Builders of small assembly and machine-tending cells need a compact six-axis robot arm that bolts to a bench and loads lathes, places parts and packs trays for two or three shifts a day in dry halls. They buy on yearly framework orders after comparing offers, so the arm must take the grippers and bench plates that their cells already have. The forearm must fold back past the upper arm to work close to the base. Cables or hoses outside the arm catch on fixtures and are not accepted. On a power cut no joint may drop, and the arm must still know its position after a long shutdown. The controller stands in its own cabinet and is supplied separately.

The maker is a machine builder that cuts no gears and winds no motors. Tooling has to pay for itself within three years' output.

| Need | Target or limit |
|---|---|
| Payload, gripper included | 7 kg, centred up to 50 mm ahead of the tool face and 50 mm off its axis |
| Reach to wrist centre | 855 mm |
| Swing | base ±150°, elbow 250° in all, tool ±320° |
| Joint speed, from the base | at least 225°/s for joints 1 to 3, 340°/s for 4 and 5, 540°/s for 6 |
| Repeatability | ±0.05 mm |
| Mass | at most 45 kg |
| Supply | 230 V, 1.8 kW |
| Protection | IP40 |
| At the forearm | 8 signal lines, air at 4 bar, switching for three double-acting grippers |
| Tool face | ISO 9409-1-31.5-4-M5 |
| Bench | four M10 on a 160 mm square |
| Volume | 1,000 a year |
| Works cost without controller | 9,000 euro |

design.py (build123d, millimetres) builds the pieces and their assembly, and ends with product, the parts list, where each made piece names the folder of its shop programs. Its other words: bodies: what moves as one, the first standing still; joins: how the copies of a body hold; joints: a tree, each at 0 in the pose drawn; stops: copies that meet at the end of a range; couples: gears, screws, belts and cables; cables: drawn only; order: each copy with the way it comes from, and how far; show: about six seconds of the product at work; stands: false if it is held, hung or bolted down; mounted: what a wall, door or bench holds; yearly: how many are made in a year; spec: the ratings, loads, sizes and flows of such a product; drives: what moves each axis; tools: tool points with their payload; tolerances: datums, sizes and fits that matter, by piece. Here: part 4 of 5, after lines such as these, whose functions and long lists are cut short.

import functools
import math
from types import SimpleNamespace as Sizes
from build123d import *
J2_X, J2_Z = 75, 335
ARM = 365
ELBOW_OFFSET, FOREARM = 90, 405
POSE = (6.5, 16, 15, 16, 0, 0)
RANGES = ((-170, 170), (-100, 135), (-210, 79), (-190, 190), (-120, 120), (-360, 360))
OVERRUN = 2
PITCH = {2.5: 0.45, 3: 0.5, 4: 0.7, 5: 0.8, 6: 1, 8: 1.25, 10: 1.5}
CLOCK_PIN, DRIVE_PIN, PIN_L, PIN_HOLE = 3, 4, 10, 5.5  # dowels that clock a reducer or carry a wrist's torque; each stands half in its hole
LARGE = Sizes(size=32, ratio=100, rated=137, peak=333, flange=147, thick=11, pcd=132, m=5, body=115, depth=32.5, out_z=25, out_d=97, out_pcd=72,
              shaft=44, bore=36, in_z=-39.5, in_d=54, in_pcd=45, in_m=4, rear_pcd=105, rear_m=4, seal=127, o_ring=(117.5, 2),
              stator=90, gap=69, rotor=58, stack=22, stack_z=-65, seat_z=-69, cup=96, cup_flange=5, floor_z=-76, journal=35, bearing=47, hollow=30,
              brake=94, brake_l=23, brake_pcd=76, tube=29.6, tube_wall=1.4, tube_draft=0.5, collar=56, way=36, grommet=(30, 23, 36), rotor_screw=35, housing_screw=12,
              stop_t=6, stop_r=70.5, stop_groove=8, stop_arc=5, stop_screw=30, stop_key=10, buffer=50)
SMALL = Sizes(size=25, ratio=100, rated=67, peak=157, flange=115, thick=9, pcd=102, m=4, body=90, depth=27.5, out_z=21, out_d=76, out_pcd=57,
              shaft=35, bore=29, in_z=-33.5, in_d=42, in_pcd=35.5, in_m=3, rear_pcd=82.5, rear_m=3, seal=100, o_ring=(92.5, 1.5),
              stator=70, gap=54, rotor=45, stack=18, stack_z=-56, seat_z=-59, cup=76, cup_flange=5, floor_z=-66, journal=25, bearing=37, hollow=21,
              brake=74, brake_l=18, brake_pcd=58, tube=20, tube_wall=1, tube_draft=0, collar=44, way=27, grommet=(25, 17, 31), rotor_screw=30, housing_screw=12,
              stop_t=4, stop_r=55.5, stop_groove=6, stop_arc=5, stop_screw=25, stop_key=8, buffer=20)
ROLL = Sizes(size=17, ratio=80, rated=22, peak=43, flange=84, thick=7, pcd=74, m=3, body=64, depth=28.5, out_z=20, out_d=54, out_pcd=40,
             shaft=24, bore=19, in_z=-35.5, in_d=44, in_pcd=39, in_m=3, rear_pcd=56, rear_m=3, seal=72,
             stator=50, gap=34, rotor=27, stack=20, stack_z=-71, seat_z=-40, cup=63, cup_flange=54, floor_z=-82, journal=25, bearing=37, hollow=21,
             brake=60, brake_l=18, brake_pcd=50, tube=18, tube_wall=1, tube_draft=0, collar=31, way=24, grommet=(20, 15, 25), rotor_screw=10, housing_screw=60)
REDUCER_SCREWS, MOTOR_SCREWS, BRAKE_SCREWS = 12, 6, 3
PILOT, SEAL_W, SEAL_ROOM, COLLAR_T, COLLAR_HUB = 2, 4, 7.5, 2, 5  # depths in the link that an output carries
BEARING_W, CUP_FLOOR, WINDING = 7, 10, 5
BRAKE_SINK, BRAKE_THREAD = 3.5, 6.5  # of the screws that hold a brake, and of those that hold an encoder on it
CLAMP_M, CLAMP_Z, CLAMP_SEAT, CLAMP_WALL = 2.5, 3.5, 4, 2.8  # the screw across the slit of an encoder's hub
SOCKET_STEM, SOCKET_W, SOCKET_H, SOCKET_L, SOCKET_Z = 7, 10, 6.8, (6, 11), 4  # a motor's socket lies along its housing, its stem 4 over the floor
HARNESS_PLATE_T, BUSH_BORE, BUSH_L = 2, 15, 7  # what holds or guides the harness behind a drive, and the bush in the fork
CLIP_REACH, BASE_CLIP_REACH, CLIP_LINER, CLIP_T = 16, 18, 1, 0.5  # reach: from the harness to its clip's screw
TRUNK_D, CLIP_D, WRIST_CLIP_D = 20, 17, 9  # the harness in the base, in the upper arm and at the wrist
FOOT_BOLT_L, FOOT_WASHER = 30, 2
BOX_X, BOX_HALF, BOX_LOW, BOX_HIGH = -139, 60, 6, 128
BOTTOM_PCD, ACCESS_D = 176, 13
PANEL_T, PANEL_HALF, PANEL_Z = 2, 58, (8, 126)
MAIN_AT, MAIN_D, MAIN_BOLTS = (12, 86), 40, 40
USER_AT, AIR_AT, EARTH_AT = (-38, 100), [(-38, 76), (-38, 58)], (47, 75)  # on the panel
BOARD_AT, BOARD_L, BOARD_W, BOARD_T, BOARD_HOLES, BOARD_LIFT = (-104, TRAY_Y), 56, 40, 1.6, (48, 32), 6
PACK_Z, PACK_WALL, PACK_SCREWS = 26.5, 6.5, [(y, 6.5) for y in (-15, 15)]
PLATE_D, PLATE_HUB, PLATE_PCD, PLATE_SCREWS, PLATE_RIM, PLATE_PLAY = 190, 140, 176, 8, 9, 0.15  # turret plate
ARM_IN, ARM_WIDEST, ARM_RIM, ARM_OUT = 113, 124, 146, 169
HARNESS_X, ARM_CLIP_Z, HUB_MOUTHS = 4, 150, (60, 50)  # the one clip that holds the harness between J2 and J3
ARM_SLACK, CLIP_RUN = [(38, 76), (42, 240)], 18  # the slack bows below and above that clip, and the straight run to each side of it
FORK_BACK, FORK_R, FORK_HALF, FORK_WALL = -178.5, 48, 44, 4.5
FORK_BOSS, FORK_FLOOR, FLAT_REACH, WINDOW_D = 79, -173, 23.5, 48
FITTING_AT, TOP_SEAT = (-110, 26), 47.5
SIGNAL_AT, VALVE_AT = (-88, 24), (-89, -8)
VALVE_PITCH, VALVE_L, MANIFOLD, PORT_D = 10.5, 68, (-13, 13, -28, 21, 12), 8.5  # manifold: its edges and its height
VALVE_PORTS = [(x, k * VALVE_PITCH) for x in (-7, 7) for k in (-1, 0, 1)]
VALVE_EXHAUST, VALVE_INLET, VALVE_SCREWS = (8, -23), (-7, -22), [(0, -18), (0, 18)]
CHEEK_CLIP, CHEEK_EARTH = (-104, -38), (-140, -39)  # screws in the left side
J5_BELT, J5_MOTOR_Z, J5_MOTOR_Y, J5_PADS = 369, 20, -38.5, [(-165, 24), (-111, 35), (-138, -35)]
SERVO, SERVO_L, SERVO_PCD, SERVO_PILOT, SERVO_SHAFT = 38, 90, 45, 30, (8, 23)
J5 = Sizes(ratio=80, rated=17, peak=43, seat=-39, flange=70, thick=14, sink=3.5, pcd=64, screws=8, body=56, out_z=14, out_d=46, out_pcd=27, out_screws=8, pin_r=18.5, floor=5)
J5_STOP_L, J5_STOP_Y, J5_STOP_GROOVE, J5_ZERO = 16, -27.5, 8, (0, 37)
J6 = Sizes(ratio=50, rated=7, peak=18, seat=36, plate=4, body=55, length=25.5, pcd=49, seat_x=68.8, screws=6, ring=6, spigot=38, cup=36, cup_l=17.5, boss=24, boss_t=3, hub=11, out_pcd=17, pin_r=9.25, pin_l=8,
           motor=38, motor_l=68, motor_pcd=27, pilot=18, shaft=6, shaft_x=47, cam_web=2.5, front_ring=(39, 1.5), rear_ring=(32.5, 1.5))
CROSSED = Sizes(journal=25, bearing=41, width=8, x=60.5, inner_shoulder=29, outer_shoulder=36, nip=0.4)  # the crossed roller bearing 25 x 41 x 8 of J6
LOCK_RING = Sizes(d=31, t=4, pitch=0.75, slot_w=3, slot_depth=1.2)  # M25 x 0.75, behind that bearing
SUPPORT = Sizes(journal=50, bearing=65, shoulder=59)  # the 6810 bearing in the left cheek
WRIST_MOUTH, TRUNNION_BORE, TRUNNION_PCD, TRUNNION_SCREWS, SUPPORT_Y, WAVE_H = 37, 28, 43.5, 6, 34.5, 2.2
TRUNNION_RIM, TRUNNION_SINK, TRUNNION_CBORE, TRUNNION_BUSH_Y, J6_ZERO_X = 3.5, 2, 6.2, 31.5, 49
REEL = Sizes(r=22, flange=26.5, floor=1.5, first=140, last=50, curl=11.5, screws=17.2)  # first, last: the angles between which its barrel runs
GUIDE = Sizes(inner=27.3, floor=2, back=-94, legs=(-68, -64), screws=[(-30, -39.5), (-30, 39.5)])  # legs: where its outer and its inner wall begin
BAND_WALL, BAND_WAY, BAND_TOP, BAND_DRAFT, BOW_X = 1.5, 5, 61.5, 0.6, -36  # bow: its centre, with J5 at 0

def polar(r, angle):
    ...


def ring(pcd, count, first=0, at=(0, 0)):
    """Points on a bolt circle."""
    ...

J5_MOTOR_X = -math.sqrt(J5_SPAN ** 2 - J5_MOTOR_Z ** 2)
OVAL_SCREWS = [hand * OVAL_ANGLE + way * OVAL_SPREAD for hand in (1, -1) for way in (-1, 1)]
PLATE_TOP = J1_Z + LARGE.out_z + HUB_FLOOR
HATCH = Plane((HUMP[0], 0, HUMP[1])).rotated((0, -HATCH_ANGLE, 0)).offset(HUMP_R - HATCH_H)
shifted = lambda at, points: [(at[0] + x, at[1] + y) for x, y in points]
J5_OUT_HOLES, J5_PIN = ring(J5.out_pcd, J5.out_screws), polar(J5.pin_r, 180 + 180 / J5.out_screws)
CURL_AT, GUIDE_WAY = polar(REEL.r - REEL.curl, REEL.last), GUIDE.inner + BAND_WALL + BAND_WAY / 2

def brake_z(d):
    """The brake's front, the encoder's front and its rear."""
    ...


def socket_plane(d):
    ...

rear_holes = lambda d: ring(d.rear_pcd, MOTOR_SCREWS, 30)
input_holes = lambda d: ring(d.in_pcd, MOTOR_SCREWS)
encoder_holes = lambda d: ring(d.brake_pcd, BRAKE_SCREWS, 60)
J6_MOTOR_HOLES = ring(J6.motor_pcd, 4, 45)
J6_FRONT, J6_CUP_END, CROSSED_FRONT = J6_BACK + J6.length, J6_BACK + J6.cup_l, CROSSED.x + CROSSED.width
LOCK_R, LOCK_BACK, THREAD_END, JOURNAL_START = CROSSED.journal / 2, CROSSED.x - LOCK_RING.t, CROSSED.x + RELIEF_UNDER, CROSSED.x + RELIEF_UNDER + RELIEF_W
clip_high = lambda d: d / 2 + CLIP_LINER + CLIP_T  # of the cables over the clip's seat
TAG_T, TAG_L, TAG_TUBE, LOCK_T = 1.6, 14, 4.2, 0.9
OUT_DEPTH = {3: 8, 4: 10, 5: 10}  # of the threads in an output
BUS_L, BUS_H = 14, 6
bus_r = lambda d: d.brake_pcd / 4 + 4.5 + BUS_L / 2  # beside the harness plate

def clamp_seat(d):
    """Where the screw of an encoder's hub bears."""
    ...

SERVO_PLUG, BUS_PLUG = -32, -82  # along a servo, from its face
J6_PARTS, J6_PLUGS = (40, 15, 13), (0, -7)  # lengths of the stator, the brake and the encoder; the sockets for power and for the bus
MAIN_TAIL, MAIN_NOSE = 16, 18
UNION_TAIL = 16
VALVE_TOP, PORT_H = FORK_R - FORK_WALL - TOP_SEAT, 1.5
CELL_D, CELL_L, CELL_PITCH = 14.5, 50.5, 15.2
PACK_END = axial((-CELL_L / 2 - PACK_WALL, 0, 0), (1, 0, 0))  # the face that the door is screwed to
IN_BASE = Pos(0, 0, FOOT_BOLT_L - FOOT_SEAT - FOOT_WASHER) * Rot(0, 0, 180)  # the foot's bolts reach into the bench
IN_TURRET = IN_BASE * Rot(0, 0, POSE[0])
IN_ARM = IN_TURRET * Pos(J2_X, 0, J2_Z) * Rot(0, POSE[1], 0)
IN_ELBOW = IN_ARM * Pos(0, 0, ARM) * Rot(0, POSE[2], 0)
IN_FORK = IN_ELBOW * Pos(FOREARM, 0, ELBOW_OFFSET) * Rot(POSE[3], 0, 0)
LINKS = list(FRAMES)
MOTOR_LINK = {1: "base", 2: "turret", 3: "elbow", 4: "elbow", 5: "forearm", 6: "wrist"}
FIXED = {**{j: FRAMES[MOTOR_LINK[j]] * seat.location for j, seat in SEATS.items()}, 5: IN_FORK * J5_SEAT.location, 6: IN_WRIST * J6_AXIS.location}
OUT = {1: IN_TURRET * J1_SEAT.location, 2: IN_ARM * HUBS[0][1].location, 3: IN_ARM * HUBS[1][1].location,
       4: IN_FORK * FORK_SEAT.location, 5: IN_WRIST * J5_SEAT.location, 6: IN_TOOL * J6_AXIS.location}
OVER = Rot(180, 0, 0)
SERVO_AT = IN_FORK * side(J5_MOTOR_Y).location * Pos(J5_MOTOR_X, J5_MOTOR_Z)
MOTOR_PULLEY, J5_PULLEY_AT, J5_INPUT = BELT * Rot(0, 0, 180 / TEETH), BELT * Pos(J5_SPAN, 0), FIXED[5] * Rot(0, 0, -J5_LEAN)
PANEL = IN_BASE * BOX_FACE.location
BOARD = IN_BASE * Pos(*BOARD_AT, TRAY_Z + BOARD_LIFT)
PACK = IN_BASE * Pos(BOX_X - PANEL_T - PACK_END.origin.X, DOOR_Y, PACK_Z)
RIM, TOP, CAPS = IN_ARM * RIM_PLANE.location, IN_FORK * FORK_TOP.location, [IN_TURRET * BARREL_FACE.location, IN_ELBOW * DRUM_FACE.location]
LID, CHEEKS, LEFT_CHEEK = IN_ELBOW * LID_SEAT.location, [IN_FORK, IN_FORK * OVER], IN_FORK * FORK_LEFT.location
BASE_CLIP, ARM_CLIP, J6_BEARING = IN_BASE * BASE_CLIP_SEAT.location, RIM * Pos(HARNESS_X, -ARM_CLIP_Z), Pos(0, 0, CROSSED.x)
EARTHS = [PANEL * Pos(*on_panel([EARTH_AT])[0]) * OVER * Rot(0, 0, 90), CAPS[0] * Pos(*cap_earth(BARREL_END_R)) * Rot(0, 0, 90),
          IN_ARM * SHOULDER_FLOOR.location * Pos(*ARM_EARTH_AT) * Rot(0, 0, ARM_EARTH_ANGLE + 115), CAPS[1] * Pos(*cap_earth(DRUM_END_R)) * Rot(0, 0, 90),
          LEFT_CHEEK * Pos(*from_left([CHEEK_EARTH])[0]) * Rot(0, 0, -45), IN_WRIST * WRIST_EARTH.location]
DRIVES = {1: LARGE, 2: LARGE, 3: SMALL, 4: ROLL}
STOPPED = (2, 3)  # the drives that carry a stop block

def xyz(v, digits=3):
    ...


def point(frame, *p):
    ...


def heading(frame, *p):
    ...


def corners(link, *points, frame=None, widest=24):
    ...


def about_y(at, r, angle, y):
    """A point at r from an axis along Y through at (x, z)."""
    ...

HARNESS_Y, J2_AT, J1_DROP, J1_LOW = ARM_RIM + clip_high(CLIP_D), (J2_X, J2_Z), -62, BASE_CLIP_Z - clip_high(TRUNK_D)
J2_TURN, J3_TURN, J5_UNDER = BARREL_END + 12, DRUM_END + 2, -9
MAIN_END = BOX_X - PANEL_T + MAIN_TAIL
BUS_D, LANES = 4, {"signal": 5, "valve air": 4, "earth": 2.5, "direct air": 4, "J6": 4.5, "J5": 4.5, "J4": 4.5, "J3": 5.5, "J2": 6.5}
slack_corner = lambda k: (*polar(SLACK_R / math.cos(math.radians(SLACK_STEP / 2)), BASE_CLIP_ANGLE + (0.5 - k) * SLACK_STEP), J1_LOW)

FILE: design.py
# The stretches of the trunk, each with its corners and the count of its lanes
STRETCHES = {
    "box": (corners("base", (MAIN_END, *MAIN_AT), (J1_DROP, *MAIN_AT)), 9),
    "base": (corners("base", (J1_DROP, MAIN_AT[0], J1_LOW), slack_corner(0)) + corners("base", *map(slack_corner, range(1, 5)), widest=52)
             + corners("base", slack_corner(5), widest=28) + corners("base", (0, 0, J1_LOW)), 9),
    "over J1": (corners("turret", (0, 0, PLATE_TOP + 20)), 9),
    "neck": (corners("turret", about_y(J2_AT, 56, 235, -46)), 8),
    "barrel": (corners("turret", about_y(J2_AT, 48, 235, J2_TURN)), 8),
    "behind J2": (corners("turret", (J2_X, J2_TURN, J2_Z)), 8),
    "shoulder": (corners("upper arm", (0, HARNESS_Y, 0)), 8),
    "arm": (corners("upper arm", *((x, HARNESS_Y, z) for x, z in (ARM_SLACK[0], (HARNESS_X, ARM_CLIP_Z - CLIP_RUN), (HARNESS_X, ARM_CLIP_Z + CLIP_RUN), ARM_SLACK[1])), widest=36)
            + corners("upper arm", (0, HARNESS_Y, ARM)), 8),
    "behind J3": (corners("elbow", (0, J3_TURN, 0)), 8),
    "drum": (corners("elbow", (46, J3_TURN, 0), (49, -28, 0)), 7),
    "hump": (corners("elbow", (54, 33, 24), (42, 33, 66), (-35, 33, 62), (-27, -32, 72), (22, -26, 88), (44, 0, ELBOW_OFFSET), widest=32), 6),
    "fork": (corners("forearm", (FORK_FLOOR + 4, 0, 0), (FORK_FLOOR + 22, 0, J5_UNDER)), 6),
    "under J5": (corners("forearm", (FORK_FLOOR + 40, 0, J5_UNDER)), 6)}
TRUNK = [(*corner, count, name) for name, (part, count) in STRETCHES.items() for corner in part]


def lane_spot(name, count):
    """Where a lane lies in the trunk's section; the bus lies in the middle."""
    if name == "bus":
        return 0, 0
    sizes, k = list(LANES.values())[:count], list(LANES).index(name)
    return polar(max(1.04 * sum(sizes) / math.tau, (BUS_D + max(sizes)) / 2 + 0.1), 360 * (sum(sizes[:k]) + sizes[k] / 2) / sum(sizes))


def lane(name, first, last):
    """The corners of one of the trunk's lanes, from the stretch first to the stretch last."""
    runs = [(b[1] - a[1]).normalized() for a, b in zip(TRUNK, TRUNK[1:])]
    across, out, names = heading(IN_BASE, 0, -1, 0), [], list(STRETCHES)
    for (link, at, widest, count, stretch), before, after in zip(TRUNK, runs[:1] + runs, runs + runs[-1:]):
        mitre = lambda v: v - before * (v.dot(after) / (1 + before.dot(after)) if before != after else 0)
        if names.index(first) <= names.index(stretch) <= names.index(last):
            u, v = lane_spot(name, count)
            out.append((link, at + mitre(across * u + before.cross(across) * v), widest))
        across = mitre(across) - after * mitre(across).dot(after)
    return out


def cable(d, finish, way):
    runs = [b[1] - a[1] for a, b in zip(way, way[1:])]
    bends = [0, *(math.tan(math.radians(a.get_angle(b)) / 2) for a, b in zip(runs, runs[1:])), 0]
    room = lambda run, k, other: max(run / max(bends[k] + bends[other], 1e-6), (run - way[other][2] * bends[other]) / max(bends[k], 1e-6))
    usable = [run.length - 0.15 for run in runs]
    through = [(*way[0][:2], runs[0].normalized())]
    for k, (link, at, widest) in enumerate(way[1:-1]):
        before, after, r, bend = runs[k].normalized(), runs[k + 1].normalized(), min(widest, room(usable[k], k + 1, k), room(usable[k + 1], k + 1, k + 2)), bends[k + 1]
        middle = [(link, at + (after - before).normalized() * r * (math.hypot(1, bend) - 1), (before + after).normalized())] if bend > 0.3 else []
        through += [(link, at - before * r * bend, before), *middle, (link, at + after * r * bend, after)]
    through.append((*way[-1][:2], runs[-1].normalized()))
    return {"d": d, "finish": finish, "through": [[link, xyz(at, 2), xyz(toward, 4)] for link, at, toward in through]}


def at_drive(j, where, reach, aside=0):
    """The last two corners of a cable that plugs into a hollow drive."""
    d = DRIVES[j]
    r, back = bus_r(d), brake_z(d)[2]
    (x, z), (u, w) = {"motor": (((d.cup + SOCKET_H) / 2, socket_plane(d).origin.Z - SOCKET_L[1]), (0, -1)), "bus side": ((r + BUS_L / 2, back - BUS_H / 2), (1, 0)), "bus end": ((r, back - BUS_H), (0, -1))}[where]
    return corners(MOTOR_LINK[j], (x + u * reach, aside, z + w * reach), (x, aside, z), frame=FIXED[j])


def brake_lead(j):
    """From the side of a motor's socket to the rim of its brake."""
    d, aside = DRIVES[j], 14
    x, z, low = (d.cup + SOCKET_H) / 2, socket_plane(d).origin.Z, brake_z(d)[0] - 10
    return corners(MOTOR_LINK[j], (x, SOCKET_W / 2, z), (x, aside, z), (x, aside, low), (math.sqrt(d.brake ** 2 / 4 - aside ** 2), aside, low), frame=FIXED[j])


def from_panel(at, tail, name, y):
    """From a fitting on the panel along the whole trunk."""
    return corners("base", (BOX_X - PANEL_T + tail, *at), (-100, *at), (J1_DROP - 4, y, at[1] - 6)) + lane(name, "base", "under J5")


def up_to(x, y, z, low=J5_UNDER):
    return corners("forearm", (x, y, low), (x, y, z))


def to_wrist(name):
    """Through the wrist clip, round the guide's channel, in a rolling bow onto the reel, and in through the trunnion's bush."""
    y, (clip_y, clip_z), (u, v) = BAND[name]
    way, r, x = GUIDE_WAY, REEL.r + LANES["J6"] / 2, CHEEK_CLIP[0]
    held, back, curl = (FORK_HALF + clip_high(WRIST_CLIP_D) + clip_y, CHEEK_CLIP[1] + CLIP_REACH + clip_z), BOW_X - (way + r) / 2, r - REEL.r + REEL.curl
    on_reel = lambda along, across, high: (*shifted(polar(along, REEL.last), [polar(across, REEL.last + 90)])[0], high)
    swap = lambda points: [(px, high, pz) for px, pz, high in points]
    wrap = (REEL.last + 90) / 2  # half of the angle that the band lies on the reel, with J5 at 0
    wound = [(*polar(r / math.cos(math.radians(wrap / 2)), k * wrap - 90), y) for k in (0.5, 1.5)]
    return (corners("forearm", (x + 11, *held), (GUIDE.legs[1] - 5, y, -way))
            + corners("forearm", (way, y, -way), (way, y, way), (back, y, way), (back, y, -r), widest=way)
            + corners("wrist", *swap(wound), widest=r) + corners("wrist", *swap([on_reel(r, curl, y), on_reel(u - 3.5, curl, y)]), widest=curl)
            + corners("wrist", *swap([on_reel(u, v, TRUNNION_BUSH_Y + BUSH_L + 1), on_reel(u, v, TRUNNION_BUSH_Y - 2)])))


def into_clip(name, back):
    _, (clip_y, clip_z), _ = BAND[name]
    return corners("forearm", (CHEEK_CLIP[0] - back, FORK_HALF + clip_high(WRIST_CLIP_D) + clip_y, CHEEK_CLIP[1] + CLIP_REACH + clip_z))


def to_j6_socket(k):
    return corners("wrist", (J6_PLUGS[k], J6.motor / 2 + 1, 0), (J6_PLUGS[k], J6.motor / 2 - 3, 0))

# The lines of the band: each one's height in it, and its place in the wrist clip and in the trunnion's bush
BAND = {"J6": (58, (2.2, 0), (-1.6, -1.6)), "bus": (53.6, (-2.1, -1.2), (-0.2, 2.4)), "earth": (50.2, (-1.2, 2.8), (2.5, -0.4))}
PLUG_X, PLUG_Y = J5_MOTOR_X + SERVO / 2 + 3, J5_MOTOR_Y - BUS_PLUG
BOARD_PLUGS = {"controller": (-13, -13), "bus": (12, -13), "cells": (0, 13)}
PLUG_H = {"controller": 7, "bus": 7, "cells": 6}  # JST XH of four and of five poles, and JST PH: no lead fits another's socket
to_board = lambda plug, rise: corners("base", (*BOARD_PLUGS[plug], BOARD_T + PLUG_H[plug] + rise), (*BOARD_PLUGS[plug], BOARD_T + PLUG_H[plug]), frame=BOARD)
to_tag = lambda k: corners(LINKS[k], (TAG_L + 11, 0, TAG_TUBE / 2), (TAG_L, 0, TAG_TUBE / 2), frame=EARTHS[k])
POWER, BUS, AIR, EARTH = "black rubber", "#3c7a4a plastic", "#4a90d9 plastic", "#9ab520 plastic"
CABLES = [
    cable(LANES["J2"], POWER, corners("base", (MAIN_END, MAIN_AT[0] - 14, MAIN_AT[1]), (-108, MAIN_AT[0] - 14, MAIN_AT[1]), (-88, -46, 60)) + at_drive(1, "motor", 40)),
    cable(LANES["J2"], POWER, lane("J2", "box", "over J1") + corners("turret", (30, -34, 262)) + at_drive(2, "motor", 36)),
    cable(LANES["J3"], POWER, lane("J3", "box", "behind J3") + at_drive(3, "motor", 51)),
    cable(LANES["J4"], POWER, lane("J4", "box", "drum") + corners("elbow", (52, -6, 26)) + at_drive(4, "motor", 56)),
    cable(LANES["J5"], POWER, lane("J5", "box", "under J5") + up_to(PLUG_X, J5_MOTOR_Y - SERVO_PLUG, J5_MOTOR_Z - 6)),
    cable(LANES["J6"], POWER, lane("J6", "box", "fork") + corners("forearm", (-134, 12, -14)) + into_clip("J6", 24) + to_wrist("J6") + to_j6_socket(0)),
    *(cable(2, POWER, brake_lead(j)) for j in DRIVES),
    cable(BUS_D, BUS, corners("base", (MAIN_END, MAIN_AT[0] - 10, MAIN_AT[1] - 11), (-103, MAIN_AT[0] - 10, MAIN_AT[1] - 11)) + to_board("controller", 22)),
    cable(BUS_D, BUS, to_board("bus", 18)[::-1] + at_drive(1, "bus side", 14)),
    cable(BUS_D, BUS, at_drive(1, "bus end", 15)[::-1] + lane("bus", "base", "over J1") + at_drive(2, "bus side", 26)),
    cable(BUS_D, BUS, at_drive(2, "bus end", 28)[::-1] + corners("turret", (J2_X, J2_TURN + 10, J2_Z)) + lane("bus", "shoulder", "behind J3") + at_drive(3, "bus end", 15)),
    cable(BUS_D, BUS, at_drive(3, "bus side", 18)[::-1] + corners("elbow", (4, -24, 62)) + at_drive(4, "bus end", 40)),
    cable(BUS_D, BUS, at_drive(3, "bus end", 14, 4)[::-1] + lane("bus", "drum", "under J5") + up_to(PLUG_X, PLUG_Y - 3, J5_MOTOR_Z - 6)),
    cable(BUS_D, BUS, corners("forearm", (PLUG_X, PLUG_Y + 3, J5_MOTOR_Z - 6), (PLUG_X, PLUG_Y + 3, 1.5), (-146, PLUG_Y + 3, 1.5)) + into_clip("bus", 42) + to_wrist("bus") + to_j6_socket(1)),
    cable(3, "red plastic", corners("base", (CELL_L / 2 + 2, -CELL_PITCH, 13), (CELL_L / 2 + 2, -CELL_PITCH, 28), (0, CELL_PITCH, 28), (-12, -CELL_PITCH, 28), frame=PACK) + to_board("cells", 16)),
    cable(LANES["signal"], "grey plastic", from_panel(USER_AT, 15, "signal", 2) + corners("forearm", (-112, 16, J5_UNDER)) + up_to(*SIGNAL_AT, TOP_SEAT - 15)),
    cable(3, "grey plastic", corners("forearm", (SIGNAL_AT[0], SIGNAL_AT[1] - 8, TOP_SEAT - 10), (SIGNAL_AT[0], VALVE_AT[1] + MANIFOLD[3], TOP_SEAT - 10))),
    cable(LANES["valve air"], AIR, from_panel(AIR_AT[0], UNION_TAIL, "valve air", 6) + corners("forearm", (-116, -28, J5_UNDER))
          + up_to(*shifted(VALVE_AT, [VALVE_INLET])[0], TOP_SEAT + VALVE_TOP - MANIFOLD[4] - 10)),
    cable(LANES["direct air"], AIR, from_panel(AIR_AT[1], UNION_TAIL, "direct air", 10) + up_to(*FITTING_AT, TOP_SEAT - UNION_TAIL)),
    *(cable(LANES["earth"], EARTH, way) for way in (
        corners("base", (MAIN_END, MAIN_AT[0] + 12, MAIN_AT[1] - 8), (-108, MAIN_AT[0] + 12, MAIN_AT[1] - 8), (-112, EARTH_AT[0] - 4, 50)) + to_tag(0),
        to_tag(0)[::-1] + corners("base", (J1_DROP - 4, EARTH_AT[0] - 14, 54)) + lane("earth", "base", "neck") + corners("turret", about_y(J2_AT, 26, 250, J2_TURN)) + to_tag(1),
        to_tag(1)[::-1] + lane("earth", "behind J2", "behind J2") + corners("upper arm", (3, ARM_RIM - 2, -2), (-26, ARM_RIM - 2, 12)) + to_tag(2),
        to_tag(2)[::-1] + corners("upper arm", (-14, HARNESS_Y - 4, 30)) + lane("earth", "arm", "behind J3") + to_tag(3),
        to_tag(3)[::-1] + corners("elbow", (8, J3_TURN - 4, -18)) + lane("earth", "drum", "under J5") + corners("forearm", (-110, 20, -10), (-110, 42, -10)) + to_tag(4),
        to_tag(4)[:0:-1] + into_clip("earth", 16) + to_wrist("earth")[:-1] + to_tag(5))),
]


# ---- Pieces

WHITE, STEEL = "#f1f0ea paint", "bright steel"


def made(name, material, finish, **more):
    return {name: {"folder": name.lower().replace(" ", "_"), "material": material, "finish": finish, **more}}


def bought(what, material, finish, grams=None, threads=None, **more):
    return {"bought": what, "material": material, "finish": finish, **({"grams": grams} if grams else {}), **({"threads": threads} if threads else {}), **more}


def threads(points, m, z0, z1, male=False, pitch=None):
    return [{"male": male, "d": m, "pitch": pitch or PITCH[m], "from": xyz((x, y, z0)), "to": xyz((x, y, z1))} for x, y in points]


def cross_thread(r0, r1, z):
    return [{"male": False, "d": 3, "pitch": PITCH[3], "from": [r1, 0, z], "to": [r0, 0, z]}]


def tangential_thread(d):
    at = clamp_seat(d)
    return [{"male": False, "d": CLAMP_M, "pitch": PITCH[CLAMP_M], "from": xyz(at.offset(-CLAMP_SEAT - 0.5).origin), "to": xyz(at.offset(-CLAMP_SEAT - 8).origin)}]


def sealed_bearing(d):
    return bought(f"ball bearing 68{d.journal // 5:02d}-2RS, sealed, {d.journal} x {d.bearing} x {BEARING_W}", "bearing steel", STEEL)


def hollow_unit(name, d, grams):
    """The reducer of a hollow drive, with its seal and its screws."""
    what, screw = f"strain wave reducer, hollow unit {d.size} with motor spigot, {d.ratio} to 1, {d.rated} N m, bore {d.bore}", lambda m, length: {"bought": f"ISO4762 M{m}x{length}"}
    return {f"{name} reducer housing": bought(what, "alloy steel", "grey steel", grams[0], threads(rear_holes(d), d.rear_m, -d.depth, 9 - d.depth)),
            f"{name} reducer output": bought(what, "bearing steel", STEEL, grams[1], threads(ring(d.out_pcd, REDUCER_SCREWS), d.m, d.out_z, d.out_z - OUT_DEPTH[d.m])),
            f"{name} reducer input": bought(what, "alloy steel", STEEL, grams[2], threads(input_holes(d), d.in_m, d.in_z, -d.depth - 0.4)),
            f"{name} bearing inner ring": sealed_bearing(d), f"{name} bearing outer ring": sealed_bearing(d),
            f"{name} lip seal": bought(f"rotary lip seal {d.body} x {d.seal} x {SEAL_W}, NBR", "rubber NBR", "black rubber"),
            f"{name} flange screw": screw(d.m, 16 if d is ROLL else 20), f"{name} output screw": screw(d.m, 20),
            f"{name} rotor screw": screw(d.in_m, d.rotor_screw), f"{name} housing screw": screw(d.rear_m, d.housing_screw)}


def hollow_motor(name, d, watts, torque, holding, grams):
    """What hangs behind a hollow reducer; the brake holds three times what weight and payload ask of it."""
    motor, back = f"frameless AC servo motor {d.stator} x {d.stack}, 200 V, {watts} W, {torque} N m at 3000 rpm, 6000 rpm at most", brake_z(d)[1]
    brake = f"spring-applied hollow shaft brake {holding} N m, 24 V, splined hub, bore {d.journal}"
    return {**made(f"{name} motor housing", "aluminium 6061-T6", "aluminium"), **made(f"{name} rotor shaft", "steel C45", "blackened steel"),
            f"{name} stator": bought(motor, "electrical steel", "grey steel", grams[0]), f"{name} windings": bought(motor, "copper", "copper", grams[1]),
            f"{name} rotor": bought(motor, "steel and magnets", "nickel", grams[2]),
            f"{name} brake": bought(brake, "steel", "blackened steel", grams[3], threads(encoder_holes(d), 3, back, back + BRAKE_THREAD)), f"{name} brake disc": bought(brake, "steel", "grey steel", grams[4]),
            f"{name} encoder": bought(f"reading head of a hollow shaft absolute multi-turn encoder, 20 bit, 5 V, {d.brake - 4} across", "PBT-GF30", "black plastic", grams[5]),
            f"{name} encoder disc": bought(f"encoder code ring on a clamping hub, bore {d.journal}", "aluminium", "aluminium", grams[6], tangential_thread(d)),
            **made(f"{name} harness plate", "steel DC01", "zinc steel"),
            f"{name} grommet": bought("rubber grommet for a {0} mm hole, {0} x {1}, 2 mm panel".format(*d.grommet), "rubber NBR", "black rubber", flexible=True),
            f"{name} brake screw": {"bought": f"ISO4762 M3x{d.brake_l + 2}"}}


SERVO_100 = "AC servo motor 38 square, 200 V, 100 W, 0.32 N m, with 0.32 N m brake and absolute encoder"
SERVO_60 = "AC servo motor 38 round, 200 V, 60 W, 0.19 N m, with shaft seal, 0.2 N m brake and absolute encoder"
J5_UNIT = f"strain wave reducer, sealed flat unit 20 with input shaft, {J5.ratio} to 1, 24 N m, 51 N m peak"
J6_UNIT = f"strain wave reducer, high-torque cup component set 14, {J6.ratio} to 1, 7 N m, 23 N m peak"
J6_ROLLERS = f"crossed roller bearing {CROSSED.journal} x {CROSSED.bearing} x {CROSSED.width}, split outer ring, sealed, 3.83 kN"
CLIP_LARGE, CLIP, CLIP_SMALL = (f"lined harness clip for a {d} mm bundle, M5" for d in (TRUNK_D, CLIP_D, WRIST_CLIP_D))
CENTRE = [(0, 0)]
# Cap screws are of class 12.9 and countersunk ones of 10.9. Every screw that clamps metal to metal is set with medium thread lock; those of the plastic pieces have a nylon patch.
STANDARD = {
    "ISO7089 M10": ["Foot washer"], "ISO4762 M6x20": ["Turret screw"], "ISO4762 M4x10": ["J5 plate screw with thread lock", "Tool flange screw"], "ISO4762 M3x40": ["Nose screw"], "ISO4762 M3x20": ["Encoder screw"],
    "ISO4762 M3x16": ["J5 flange screw"], "ISO4762 M3x8": ["Servo screw", "J6 shaft screw"], "ISO4762 M2.5x10": ["Hub clamp screw"],
    "ISO7380 M5x8": ["Clip screw"], "ISO7380 M4x25": ["End cover screw"], "ISO7380 M4x12": ["Long cover screw", "Cap screw"], "ISO7380 M4x6": ["Tray screw"],
    "ISO7380 M4x10": ["Oval plate screw", "Bottom screw", "Panel screw", "Earth screw", "Link earth screw"], "ISO7380 M3x20": ["Forearm cover screw", "Trunnion screw"], "ISO7380 M3x16": ["Top cover screw"],
    "ISO7380 M3x10": ["Valve screw"], "ISO7380 M3x8": ["Elbow plate screw", "Reel screw", "Guide screw"], "ISO7380 M3x6": ["Receptacle screw", "Board screw", "Holder screw", "Door screw"],
    f"ISO10642 M5x{LARGE.stop_screw}": ["Large stop screw"], f"ISO10642 M4x{SMALL.stop_screw}": ["Small stop screw"], "ISO10642 M4x12": ["J5 output screw"], "ISO10642 M3x10": ["J6 motor screw"],
    "ISO4026 M3x8": ["Pulley set screw"], "ISO4032 M4": ["Earth nut"], "CLINCH M4": ["Tray nut"], "CLINCH M3": ["Door nut"], "STANDOFF M3x6": ["Board standoff"]}
DOWELS = {"Flange dowel": (CLOCK_PIN, PIN_L), "Output dowel": (CLOCK_PIN, PIN_L), "J5 dowel": (DRIVE_PIN, PIN_L), "J6 dowel": (CLOCK_PIN, J6.pin_l), "J5 stop pin": (DRIVE_PIN, J5_STOP_L)}
O_RINGS = {"Large O-ring": LARGE.o_ring, "Small O-ring": SMALL.o_ring, "J6 reducer O-ring": J6.front_ring, "J6 motor O-ring": J6.rear_ring}
PIECES = {
    **made("Base", "aluminium A356", "#3f5a9e paint"),
    **{k: v for name in ("Turret", "Upper arm", "Elbow housing", "Forearm fork", "Wrist body") for k, v in made(name, "aluminium A356", WHITE).items()},
    **{k: v for name in ("Shoulder cover", "Long cover", "Elbow end cover", "Turret cap", "Elbow cap", "Elbow top cover", "Forearm cover") for k, v in made(name, "ABS", "#f1f0ea plastic").items()},
    **{k: v for name in ("Bottom plate", "Connector panel", "Battery tray", "Battery door") for k, v in made(name, "steel DC01", "zinc steel").items()},
    **{k: v for name in ("Turret plate", "J6 motor plate", "J6 gear housing", "Trunnion", "Small cable tube", "J4 cable tube") for k, v in made(name, "aluminium 6061-T6", "aluminium").items()},
    **{k: v for name in ("Large stop block", "Small stop block") for k, v in made(name, "alloy steel 42CrMo4", "blackened steel").items()},
    **{k: v for name in ("Large stop buffer", "Small stop buffer") for k, v in made(name, "TPU", "#c8862a plastic").items()},
    **made("Tool flange", "steel C45", "blackened steel", threads=threads(CENTRE, CROSSED.journal, J6_CUP_END, THREAD_END, True, LOCK_RING.pitch)),
    **made("J6 lock ring", "steel C45", "blackened steel", threads=threads(CENTRE, CROSSED.journal, LOCK_BACK, CROSSED.x, False, LOCK_RING.pitch)),
    **{k: v for name in ("Oval plate", "Elbow plate") for k, v in made(name, "aluminium 5052-H32", "aluminium").items()},
    **{k: v for name in ("Large cable tube", "Small tube collar", "J4 tube collar", "Cable reel", "Cable guide") for k, v in made(name, "acetal (POM)", "white plastic").items()},
    **made("J5 motor plate", "mild steel S235", "zinc steel"), **made("Nose cap", "aluminium 6061-T6", "black anodised"), **made("Junction board", "FR4", "green"),
    **hollow_unit("Large", LARGE, (3060, 900, 400)), **hollow_unit("Small", SMALL, (1428, 420, 200)), **hollow_unit("J4", ROLL, (680, 200, 150)),
    **hollow_motor("Large", LARGE, 750, 2.4, 4, (400, 170, 165, 780, 110, 80, 20)), **hollow_motor("Small", SMALL, 400, 1.2, 2, (185, 90, 85, 410, 60, 50, 12)),
    **hollow_motor("J4", ROLL, 190, 0.6, 0.8, (110, 55, 42, 250, 45, 30, 10)),
    "Motor socket": bought("keyed motor socket on a hollow stem, 6 poles at 3 mm, 600 V, 13 A", "PA66", "black plastic", 2),
    "Servo stator": bought(SERVO_100, "aluminium and steel", "black paint", 300, threads(ring(SERVO_PCD, 4, 45), 3, 0, -8)), "Servo rotor": bought(SERVO_100, "steel", STEEL, 105),
    "Servo brake": bought(SERVO_100, "steel", "blackened steel", 200), "Servo encoder": bought(SERVO_100, "PBT", "dark red plastic", 35),
    "J6 stator": bought(SERVO_60, "aluminium and steel", "aluminium", 190, threads(J6_MOTOR_HOLES, 3, J6.seat, J6.seat - 7)),
    "J6 rotor": bought(SERVO_60, "steel", STEEL, 70, threads(CENTRE, 3, J6.shaft_x, J6.shaft_x - 7)),
    "J6 brake": bought(SERVO_60, "steel", "blackened steel", 110), "J6 encoder": bought(SERVO_60, "PBT", "dark red plastic", 25),
    "J5 reducer housing": bought(J5_UNIT, "alloy steel", "grey steel", 340), "J5 reducer input": bought(J5_UNIT, "alloy steel", STEEL, 110),
    "J5 reducer output": bought(J5_UNIT, "bearing steel", STEEL, 165, threads(J5_OUT_HOLES, 4, J5.out_z, J5.out_z - 8)),
    "J6 reducer ring": bought(J6_UNIT, "ductile iron", "grey steel", 55), "J6 reducer input": bought(J6_UNIT, "alloy steel", STEEL, 40), "J6 reducer output": bought(J6_UNIT, "alloy steel", STEEL, 15),
    "J6 bearing outer ring": bought(J6_ROLLERS, "bearing steel", "ground steel", 29), "J6 bearing inner ring": bought(J6_ROLLERS, "bearing steel", "ground steel", 21),
    **{f"Wrist bearing {which} ring": sealed_bearing(SUPPORT) for which in ("inner", "outer")},
    "Wave washer": bought("wave spring washer for a 65 mm bearing, 64.6 x 59.4 x 0.6, 3.6 high when free, 70 N", "spring steel", STEEL, 2.5, flexible=True),
    "Pulley": bought("timing pulley HTD 3M, 30 teeth, 6 mm belt, bore 8", "aluminium 6061", "aluminium", 13, cross_thread(4, 12.5, 0)),
    "J5 pulley": bought("timing pulley HTD 3M, 30 teeth, 6 mm belt, bore 8, no flanges", "aluminium 6061", "aluminium", 9, cross_thread(4, 12.5, 0)),
    "J5 belt": bought(f"timing belt HTD 3M, 3 mm pitch, 6 wide, endless, {J5_BELT} long", "rubber", "black rubber", flexible=True),
    "Harness clip": bought(CLIP, "zinc steel", "zinc steel", 4), "Clip liner": bought(CLIP, "rubber", "black rubber", 1),
    "Base clip": bought(CLIP_LARGE, "zinc steel", "zinc steel", 5), "Base clip liner": bought(CLIP_LARGE, "rubber", "black rubber", 1.2),
    "Wrist clip": bought(CLIP_SMALL, "zinc steel", "zinc steel", 3), "Wrist clip liner": bought(CLIP_SMALL, "rubber", "black rubber", 0.5),
    "Earth tag": bought("bare ring terminal 2.5 mm2, M4", "copper, tinned", "tin", 1.2),
    "Earth lock washer": bought("spring lock washer M4, DIN 127 B, 4.1 x 7.6 x 0.9", "zinc steel", "zinc steel"),
    "Access plug": bought(f"ribbed plug with a pull stalk, for a {ACCESS_D} mm hole", "rubber EPDM", "black rubber"),
    "Harness bush": bought(f"ribbed cable bush, for a {ROLL.way} mm hole, bore {BUSH_BORE}", "rubber NBR", "black rubber"),
    "Turret bush": bought(f"ribbed cable bush, for a {LARGE.way} mm hole, bore {TRUNK_D}", "rubber NBR", "black rubber"),
    "Trunnion bush": bought(f"slit ribbed cable bush, for a {TRUNNION_BORE} mm hole, bore {WRIST_CLIP_D}", "rubber NBR", "black rubber"),
    "Blanking grommet": bought("blanking grommet for a 48 mm hole", "rubber EPDM", "light grey rubber"),
    "Main receptacle": bought("circular power and signal receptacle, shell 40, 58 poles, keyed, 250 V, 13 A on its power poles", "aluminium", "black paint", 110,
                              threads(ring(MAIN_BOLTS * math.sqrt(2), 4, 45), 3, -PANEL_T, -PANEL_T - 4) + threads(CENTRE, MAIN_D, 4, MAIN_NOSE, True, 1.5)),
    "Main plug": bought("circular plug of the controller's cable, shell 40, 58 poles", "aluminium", "black paint", 260, threads(CENTRE, MAIN_D, 4, MAIN_NOSE, False, 1.5)),
    "Signal socket": bought("panel socket M12 A, 17 poles, moulded insert, 30 V, 1.5 A", "brass", "nickel", 22, threads(CENTRE, 16, 0, -15, True, 1.5)),
    "Socket nut": bought("panel nut M16 x 1.5", "brass", "nickel", 3, threads(CENTRE, 16, 0, 3, False, 1.5)),
    "Air union": bought("push-in bulkhead union M12 x 1, 4 mm tube, 10 bar", "brass", "nickel", 20, threads(CENTRE, 12, 0, -14, True, 1)),
    "Union nut": bought("panel nut M12 x 1", "brass", "nickel", 2, threads(CENTRE, 12, 0, 4, False, 1)),
    "Valve block": bought("manifold with three 5/2 double solenoid valves 10 wide, 24 V, 0.35 W, M5 outlets and exhaust silencer", "aluminium", "grey plastic", 170,
                          threads(VALVE_SCREWS, 3, VALVE_TOP, VALVE_TOP - 8) + threads(VALVE_PORTS, 5, PORT_H, PORT_H - 6)),
    "Cell holder": bought("holder for three AA cells, each with its own plus lead, with two M3 inserts", "PP", "black plastic", 16,
                          [{"male": False, "d": 3, "pitch": PITCH[3], "from": xyz(PACK_END.from_local_coords((*p, 0))), "to": xyz(PACK_END.from_local_coords((*p, 5.5)))} for p in PACK_SCREWS]),
    "Encoder cell": bought("backup cell ER14505, primary lithium, 3.6 V", "steel", "#7a4fa0 plastic", 18),
    "Stop bolt": {"bought": "ISO4762 M10x20", "finish": "zinc steel"}, "Foot bolt": {"bought": f"ISO4762 M10x{FOOT_BOLT_L}"},
    **{name: bought("hardened dowel pin {} m6 x {}, steel, ISO 8734".format(*size), "hardened steel, 60 HRC", "ground steel") for name, size in DOWELS.items()},
    **{name: {"bought": "ORING {}x{}".format(*size), "material": "rubber NBR"} for name, size in O_RINGS.items()},
    **{name: {"bought": what, **({"finish": "stainless steel"} if "7380" in what else {})} for what, names in STANDARD.items() for name in names},
}


# ---- What moves together, and what holds it

def one(*names):
    return [f"{name}-1" for name in names]


def some(name, count, batch=0):
    """The copies of a piece that come in batches of count."""
    return [f"{name}-{batch * count + k + 1}" for k in range(count)]


KITS = {1: ("Large", 0), 2: ("Large", 1), 3: ("Small", 0), 4: ("J4", 0)}
SHARED = ("Motor socket", "Hub clamp screw", "Encoder screw", "Flange dowel", "Output dowel")  # the same in all four drives
COUNT = {"output screw": REDUCER_SCREWS, "rotor screw": MOTOR_SCREWS, "housing screw": MOTOR_SCREWS, "brake screw": BRAKE_SCREWS, "Encoder screw": BRAKE_SCREWS}


def kit(j, *names):
    """Copies that belong to the hollow drive of joint j."""
    size, batch = KITS[j]
    return [copy for name in names for copy in (some(name, COUNT.get(name, 1), j - 1) if name in SHARED else some(f"{size} {name}", COUNT.get(name, 1), batch))]


def flange_screws(j):
    size, batch = KITS[j]
    return some(f"{size} flange screw", REDUCER_SCREWS, batch)[:-2 if j in STOPPED else None]


def stop_block(j):
    """A stop block and its screws."""
    return [f"{KITS[j][0]} stop block-1", *some(f"{KITS[j][0]} stop screw", 2)] if j in STOPPED else []


def buffers(j):
    return some(f"{KITS[j][0]} stop buffer", 2) if j in STOPPED else []


def earth(k):
    """The tag, the washer and the screw that earth link k."""
    return [f"Earth tag-{k + 1}", f"Earth lock washer-{k + 1}", f"Link earth screw-{k}"]


def housed(j):
    """What stands still with the housing of a hollow drive."""
    return (kit(j, "reducer housing", "bearing outer ring", "housing screw", "motor housing", "stator", "windings", "brake", "encoder", "harness plate", "grommet", "brake screw",
                "Motor socket", "Encoder screw", "Flange dowel", *(() if j == 4 else ("O-ring",))) + flange_screws(j) + stop_block(j))


def carried(j):
    """What turns with its output."""
    return kit(j, "reducer output", "lip seal", "cable tube", "output screw", "Output dowel", *(("tube collar",) if j > 2 else ())) + buffers(j)


SERVO_CASE = one("Servo stator", "Servo brake", "Servo encoder")
BODIES = {
    "base": one("Base"),
    "turret": (one("Turret", "Turret plate", "Turret bush", "Turret cap") + some("Turret screw", PLATE_SCREWS) + some("Cap screw", 3) + some("Oval plate", 2) + some("Oval plate screw", 4) + earth(1) + carried(1) + housed(2)),
    "upper arm": (one("Upper arm", "Shoulder cover", "Long cover", "Elbow end cover", "Harness clip", "Clip liner", "Clip screw") + some("End cover screw", 5) + some("Long cover screw", 2)
                  + earth(2) + carried(2) + carried(3)),
    "elbow": (one("Elbow housing", "Elbow cap", "Elbow top cover", "Elbow plate") + some("Cap screw", 3, 1) + some("Top cover screw", 2) + some("Elbow plate screw", 2) + earth(3) + housed(3) + housed(4)),
    "forearm": (one("Forearm fork", "J5 reducer housing", "J5 motor plate", "J5 belt", "J5 stop pin", "Wave washer", "Wrist bearing outer ring", "Blanking grommet", "Harness bush", "Valve block", "Wrist clip",
                    "Wrist clip liner", "Cable guide") + ["Signal socket-2", "Air union-3", "Clip screw-2"] + some("Guide screw", 2) + some("Forearm cover", 2) + some("Forearm cover screw", 8) + some("Valve screw", 2)
                + some("J5 flange screw", J5.screws) + some("J5 plate screw with thread lock", 3) + SERVO_CASE + some("Servo screw", 4) + earth(4) + carried(4)),
    "wrist": (one("Wrist body", "J5 reducer output", "J5 dowel", "Trunnion", "Trunnion bush", "Wrist bearing inner ring", "J6 stator", "J6 brake", "J6 encoder", "J6 motor plate", "J6 motor O-ring",
                  "J6 reducer O-ring", "J6 reducer ring", "J6 gear housing", "J6 bearing outer ring", "Nose cap", "Cable reel") + some("Reel screw", 2) + earth(5)
              + some("J5 output screw", J5.out_screws) + some("Trunnion screw", TRUNNION_SCREWS) + some("J6 motor screw", 4) + some("Nose screw", J6.screws)),
    "flange": one("Tool flange", "J6 reducer output", "J6 dowel", "J6 bearing inner ring", "J6 lock ring") + some("Tool flange screw", J6.screws),
    **{f"J{j} rotor": kit(j, "reducer input", "bearing inner ring", "rotor screw", "rotor shaft", "rotor", "brake disc", "encoder disc", "Hub clamp screw") for j in DRIVES},
    "J5 input": one("J5 reducer input", "J5 pulley") + ["Pulley set screw-2"], "J5 rotor": one("Servo rotor", "Pulley", "Pulley set screw"),
    "J6 rotor": one("J6 rotor", "J6 reducer input", "J6 shaft screw"),
}
HOLDS, CARRIES = dict(zip(KITS, one("Base", "Turret", "Elbow housing", "Elbow housing"))), dict(zip(KITS, one("Turret plate", "Upper arm", "Upper arm", "Forearm fork")))
JOINS = [
    *([*kit(j, a, b), how] for j in DRIVES for a, b, how in (("stator", "motor housing", "glue"), ("Motor socket", "motor housing", "glue"), ("rotor", "rotor shaft", "glue"), ("brake disc", "rotor shaft", "glue"),
                                                              ("encoder disc", "rotor shaft", "clamp"), ("bearing inner ring", "rotor shaft", "press"), ("grommet", "harness plate", "snap"))),
    *([*kit(j, name), links[j], "press"] for j in DRIVES for name, links in (("lip seal", CARRIES), ("Output dowel", CARRIES), ("Flange dowel", HOLDS))),
    *([*kit(j, "cable tube", "tube collar"), "press"] for j in (3, 4)), [*one("Wrist bearing inner ring", "Trunnion"), "glue"],
    *([*one(*pair), "press"] for pair in (("J5 dowel", "Wrist body"), ("J5 stop pin", "Forearm fork"), ("J6 dowel", "Tool flange"), ("J6 bearing inner ring", "Tool flange"),
                                          ("Turret bush", "Turret plate"), ("Harness bush", "Forearm fork"), ("Trunnion bush", "Trunnion"))),
    *([copy, "Upper arm-1", "glue"] for j in STOPPED for copy in buffers(j)),
    [*one("Blanking grommet", "Forearm fork"), "snap"], *([copy, "Base-1", "press"] for copy in some("Access plug", PLATE_SCREWS)),
    *([copy, "Battery tray-1", "press"] for copy in some("Tray nut", 2) + some("Board standoff", 4)),  # they clinch themselves into the sheet
    *([copy, "Connector panel-1", "press"] for copy in some("Door nut", 2)),
    *([copy, "Cell holder-1", "snap"] for copy in some("Encoder cell", 3)),  # the holder's lips and spring contacts grip them
]


def hinge(name, on, moves, frame, **more):
    return {"name": name, "type": "hinge", "on": on, "moves": moves, "at": xyz(frame.position), "axis": xyz(heading(frame, 0, 0, 1), 6), **more}


JOINTS = [
    *(hinge(f"J{j}", LINKS[j - 1], LINKS[j], FIXED[j], range=[end - POSE[j - 1] for end in RANGES[j - 1]]) for j in FIXED),
    *(hinge(f"J{j} rotor", MOTOR_LINK[j], f"J{j} rotor", FIXED[j]) for j in (*DRIVES, 6)),
    hinge("J5 input", "forearm", "J5 input", FIXED[5]), hinge("J5 rotor", "forearm", "J5 rotor", SERVO_AT * OVER),
]
# What meets at the low and at the high end of each range
ENDS = {1: [one("Turret", "Stop bolt")] * 2, 2: [[copy, "Large stop block-1"] for copy in buffers(2)[::-1]], 3: [["Small stop block-1", copy] for copy in buffers(3)], 5: [one("Wrist body", "J5 stop pin")] * 2}
STOPS = [{"joint": f"J{j}", "at": end + way * OVERRUN - POSE[j - 1], "between": pair} for j, pairs in ENDS.items() for end, way, pair in zip(RANGES[j - 1], (-1, 1), pairs)]
# J3's link lies on the reducer's housing, the others' on its output
COUPLES = [
    *({"follows": f"J{j} rotor", "drive": f"J{j}", "ratio": d.ratio if j == 3 else -d.ratio, "between": kit(j, "reducer input", "reducer housing" if j == 3 else "reducer output"), "unit": True}
      for j, d in DRIVES.items()),
    *({"follows": follows, "drive": f"J{j}", "ratio": -d.ratio, "between": one(f"J{j} reducer input", f"J{j} reducer output"), "unit": True} for j, follows, d in ((5, "J5 input", J5), (6, "J6 rotor", J6))),
    {"follows": "J5 rotor", "drive": "J5 input", "between": one("Pulley", "J5 pulley"), "belt": "J5 belt-1"},
]


# ---- Order of assembly

def put(copies, frame=None, way=(0, 0, 1), travel=60):
    return {"put": copies, **({"from": xyz(heading(frame, *way), 6), "travel": travel} if frame else {})}


def led(copies, frame, *moves):
    """Brought in by several straight moves, given from its place outward."""
    return {"put": copies, "path": [xyz(point(frame, *move) - frame.position) for move in moves]}


def group(name, *steps):
    return {"group": name, "steps": list(steps)}


DOWN, LEFT, RIGHT, AHEAD = (0, 0, -1), (0, 1, 0), (0, -1, 0), (1, 0, 0)


def drive_steps(j):
    """A hollow drive is built on the bench, and goes into its link as one.
    Its rear bearing goes in from behind: a sleeve presses the inner ring to its shoulder, while a mandrel in the output backs the hollow shaft."""
    at, stop = FIXED[j], stop_block(j)
    tube = [group(f"J{j} tube", put(kit(j, "cable tube")), put(kit(j, "tube collar"), at, travel=20))] if j > 2 else []
    return [group(f"J{j} rotor set", put(kit(j, "rotor shaft")), put(kit(j, "rotor"), at, DOWN, 90)),
            group(f"J{j} stator set", put(kit(j, "motor housing")), put(kit(j, "stator", "windings"), at), put(kit(j, "Motor socket"), at, AHEAD, 20)),
            group(f"J{j} harness plate", put(kit(j, "harness plate")), put(kit(j, "grommet"), at, DOWN, 10)),
            group(f"J{j} drive", put(kit(j, "reducer housing", "reducer output", "reducer input")), put([f"@J{j} rotor set"], at, DOWN, 20), put(kit(j, "rotor screw"), at, DOWN, 90),
                  put([f"@J{j} stator set"], at, DOWN, 100), put(kit(j, "housing screw"), at, DOWN, 100), put(kit(j, "bearing inner ring", "bearing outer ring"), at, DOWN),
                  put(kit(j, "brake", "brake disc"), at, DOWN), put(kit(j, "brake screw"), at, DOWN),
                  put(kit(j, "encoder disc"), at, DOWN, 30), put(kit(j, "Hub clamp screw"), at, LEFT), put(kit(j, "encoder"), at, DOWN, 30),
                  put([f"@J{j} harness plate"], at, DOWN, 20), put(kit(j, "Encoder screw"), at, DOWN)),
            put(kit(j, "Flange dowel", *(() if j == 4 else ("O-ring",))), at), put([f"@J{j} drive"], at, travel=170), put(flange_screws(j) + stop[:1], at), *([put(stop[1:], at)] if stop else []),
            *tube, put([f"@J{j} tube"] if tube else kit(j, "cable tube"), at, travel=170)]


def sealed(name, j, *joints, more=()):
    return group(name, put([CARRIES[j]]), *(put(kit(k, "lip seal", "Output dowel") + buffers(k), OUT[k], DOWN, 70) for k in (j, *joints)), *more)


def earth_steps(k):
    return [put([copy], EARTHS[k]) for copy in earth(k)]


# The harness comes as a tested loom with its contacts crimped on. It is threaded before the covers are fitted, its contacts are then clicked into their plugs,
# and it is taped up to a tight fit in each bush and clip and in the grommets of J2 and J3. The J6 plugs go in through the trunnion's bore, before its slit bush and the reel.
ORDER = [
    put(one("Base")), *drive_steps(1),
    sealed("turret plate", 1, more=[put(one("Turret bush"), IN_BASE, travel=20)]), put(["@turret plate"], IN_BASE), put(kit(1, "output screw"), IN_BASE),
    put(one("Turret"), IN_BASE), put(some("Turret screw", PLATE_SCREWS), IN_BASE, DOWN, 230), put(some("Access plug", PLATE_SCREWS), IN_BASE, DOWN, 200),
    put(one("Stop bolt"), IN_BASE, travel=240),
    *drive_steps(2), *earth_steps(1), sealed("upper arm", 2, 3), put(["@upper arm"], IN_ARM, LEFT, 80), put(kit(2, "output screw"), IN_ARM, LEFT), *earth_steps(2),
    group("elbow", put(one("Elbow housing")), *drive_steps(4), *drive_steps(3), *earth_steps(3)),
    put(["@elbow"], IN_ARM, RIGHT, 80), put(kit(3, "output screw"), IN_ARM, LEFT, 90),
    sealed("fork", 4, more=[put(one("Harness bush"), OUT[4], DOWN, 30)]), put(["@fork"], IN_FORK, AHEAD, 40), put(kit(4, "output screw"), IN_FORK, AHEAD, 260),
    put(one("Blanking grommet"), IN_FORK, AHEAD, 130),
    led(one("Valve block"), IN_FORK, (0, 0, -6), (0, -90, 0)), put(some("Valve screw", 2), IN_FORK, travel=30), put(["Air union-3", "Signal socket-2"], IN_FORK, travel=30),
    group("wrist body", put(one("Wrist body")), put(one("J5 dowel"), IN_FORK, RIGHT, 20)), put(["@wrist body"], IN_FORK, AHEAD, 100), put(one("J5 stop pin"), IN_FORK, RIGHT, 30),
    put(one("J5 reducer housing", "J5 reducer output", "J5 reducer input"), IN_FORK, RIGHT, 40), put(some("J5 flange screw", J5.screws), IN_FORK, RIGHT, 30),
    put(some("J5 output screw", J5.out_screws), IN_FORK, LEFT, 90),
    group("J5 motor", put(SERVO_CASE + one("Servo rotor")), put(one("J5 motor plate"), SERVO_AT, travel=40), put(some("Servo screw", 4), SERVO_AT, travel=40),
          put(one("Pulley"), SERVO_AT, travel=30), put(one("Pulley set screw"), MOTOR_PULLEY, AHEAD, 40)),
    put(["@J5 motor"], IN_FORK, RIGHT, 120), put(some("J5 plate screw with thread lock", 3), IN_FORK, RIGHT, 40),
    put(one("J5 pulley"), IN_FORK, RIGHT, 20), put(["Pulley set screw-2"], J5_PULLEY_AT, AHEAD, 50),
    {"put": one("J5 belt"), "in_place": "wound"},  # hooked over the motor's pulley, slid onto the plain one, then tensioned by the plate's slots
    group("J6 output", put(one("Nose cap")), put(one("J6 bearing inner ring", "J6 bearing outer ring"), FIXED[6], DOWN, 30), put(one("Tool flange"), FIXED[6], travel=30),
          *(put(copies, FIXED[6], DOWN, 30) for copies in (one("J6 lock ring"), one("J6 dowel"), one("J6 gear housing"), one("J6 reducer ring", "J6 reducer output"), some("Tool flange screw", J6.screws)))),

    group("J6 drive", put(one("J6 stator", "J6 brake", "J6 encoder", "J6 rotor")), *(put(one(name), FIXED[6], travel=30) for name in ("J6 motor O-ring", "J6 motor plate")),
          put(some("J6 motor screw", 4) + one("J6 reducer O-ring"), FIXED[6], travel=30), *(put(one(name), FIXED[6], travel=30) for name in ("J6 reducer input", "J6 shaft screw")),
          put(["@J6 output"], FIXED[6], travel=30)),
    put(["@J6 drive"], FIXED[6], travel=110), put(some("Nose screw", J6.screws), FIXED[6]), *earth_steps(5), put(one("Wave washer"), IN_FORK, LEFT, 30),
    group("trunnion", put(one("Trunnion")), put(one("Wrist bearing inner ring", "Wrist bearing outer ring"), IN_FORK, RIGHT, 30)),
    put(["@trunnion"], IN_FORK, LEFT, 40), put(some("Trunnion screw", TRUNNION_SCREWS) + one("Trunnion bush"), IN_FORK, LEFT, 40),
    put(one("Cable reel", "Cable guide"), IN_FORK, LEFT, 30), put(some("Reel screw", 2) + some("Guide screw", 2), IN_FORK, LEFT, 30),
    *earth_steps(4), put(one("Wrist clip", "Wrist clip liner"), LEFT_CHEEK, travel=30), put(["Clip screw-2"], LEFT_CHEEK, travel=30),
    group("tray", put(one("Battery tray")), put(some("Tray nut", 2), PANEL, DOWN, 90), put(some("Board standoff", 4), IN_BASE, DOWN, 20), put(one("Junction board"), IN_BASE, travel=30),
          put(some("Board screw", 4), IN_BASE, travel=30)),
    group("panel", put(one("Connector panel")), put(one("Main receptacle") + some("Door nut", 2), PANEL, DOWN, 40),
          put(some("Receptacle screw", 4) + one("Signal socket", "Earth screw") + some("Air union", 2), PANEL, travel=40),
          put(one("Socket nut", "Earth tag") + some("Union nut", 2), PANEL, DOWN, 30), *(put([copy], PANEL, DOWN, 30) for copy in one("Earth lock washer", "Earth nut")),
          put(["@tray"], PANEL, DOWN, 30), put(some("Tray screw", 2), PANEL, travel=30)),
    put(["@panel"], PANEL, travel=90), put(some("Panel screw", 4), PANEL, travel=40),
    group("battery", put(one("Cell holder")), put(one("Battery door"), PANEL, travel=20), put(some("Holder screw", 2), PANEL, travel=20), put(some("Encoder cell", 3), IN_BASE, travel=40)),
    put(["@battery"], PANEL, travel=70), put(some("Door screw", 2), PANEL, travel=30),
    put(one("Base clip", "Base clip liner"), BASE_CLIP, travel=40), put(["Clip screw-3"], BASE_CLIP, travel=50),
    put(one("Bottom plate"), IN_BASE, DOWN, 20), put(some("Bottom screw", 4), IN_BASE, DOWN, 30),
    put(one("Harness clip", "Clip liner"), RIM, travel=30), put(one("Clip screw"), RIM, travel=40),
    put(one("Long cover"), RIM, travel=30), put(one("Shoulder cover", "Elbow end cover"), RIM, travel=30), put(some("End cover screw", 5) + some("Long cover screw", 2), RIM, travel=40),
    *(step for k, name in enumerate(("Turret cap", "Elbow cap")) for step in (put(one(name), CAPS[k], travel=50), put(some("Cap screw", 3, k), CAPS[k], travel=50))),
    put(one("Elbow top cover"), IN_ELBOW * HATCH.location), put(some("Top cover screw", 2), IN_ELBOW * HATCH.location), put(one("Elbow plate"), LID), put(some("Elbow plate screw", 2), LID),
    *(step for k, at in enumerate(CHEEKS) for step in (put([f"Forearm cover-{k + 1}"], at, LEFT, 40), put(some("Forearm cover screw", 4, k), at, LEFT, 40))),
    *(put([f"Oval plate-{k + 1}"], IN_TURRET, (0, hand, 0)) for k, hand in enumerate((1, -1))),
    *(put([f"Oval plate screw-{k + 1}"], IN_TURRET, (*polar(1, angle), 0), 40) for k, angle in enumerate(OVAL_SCREWS)),
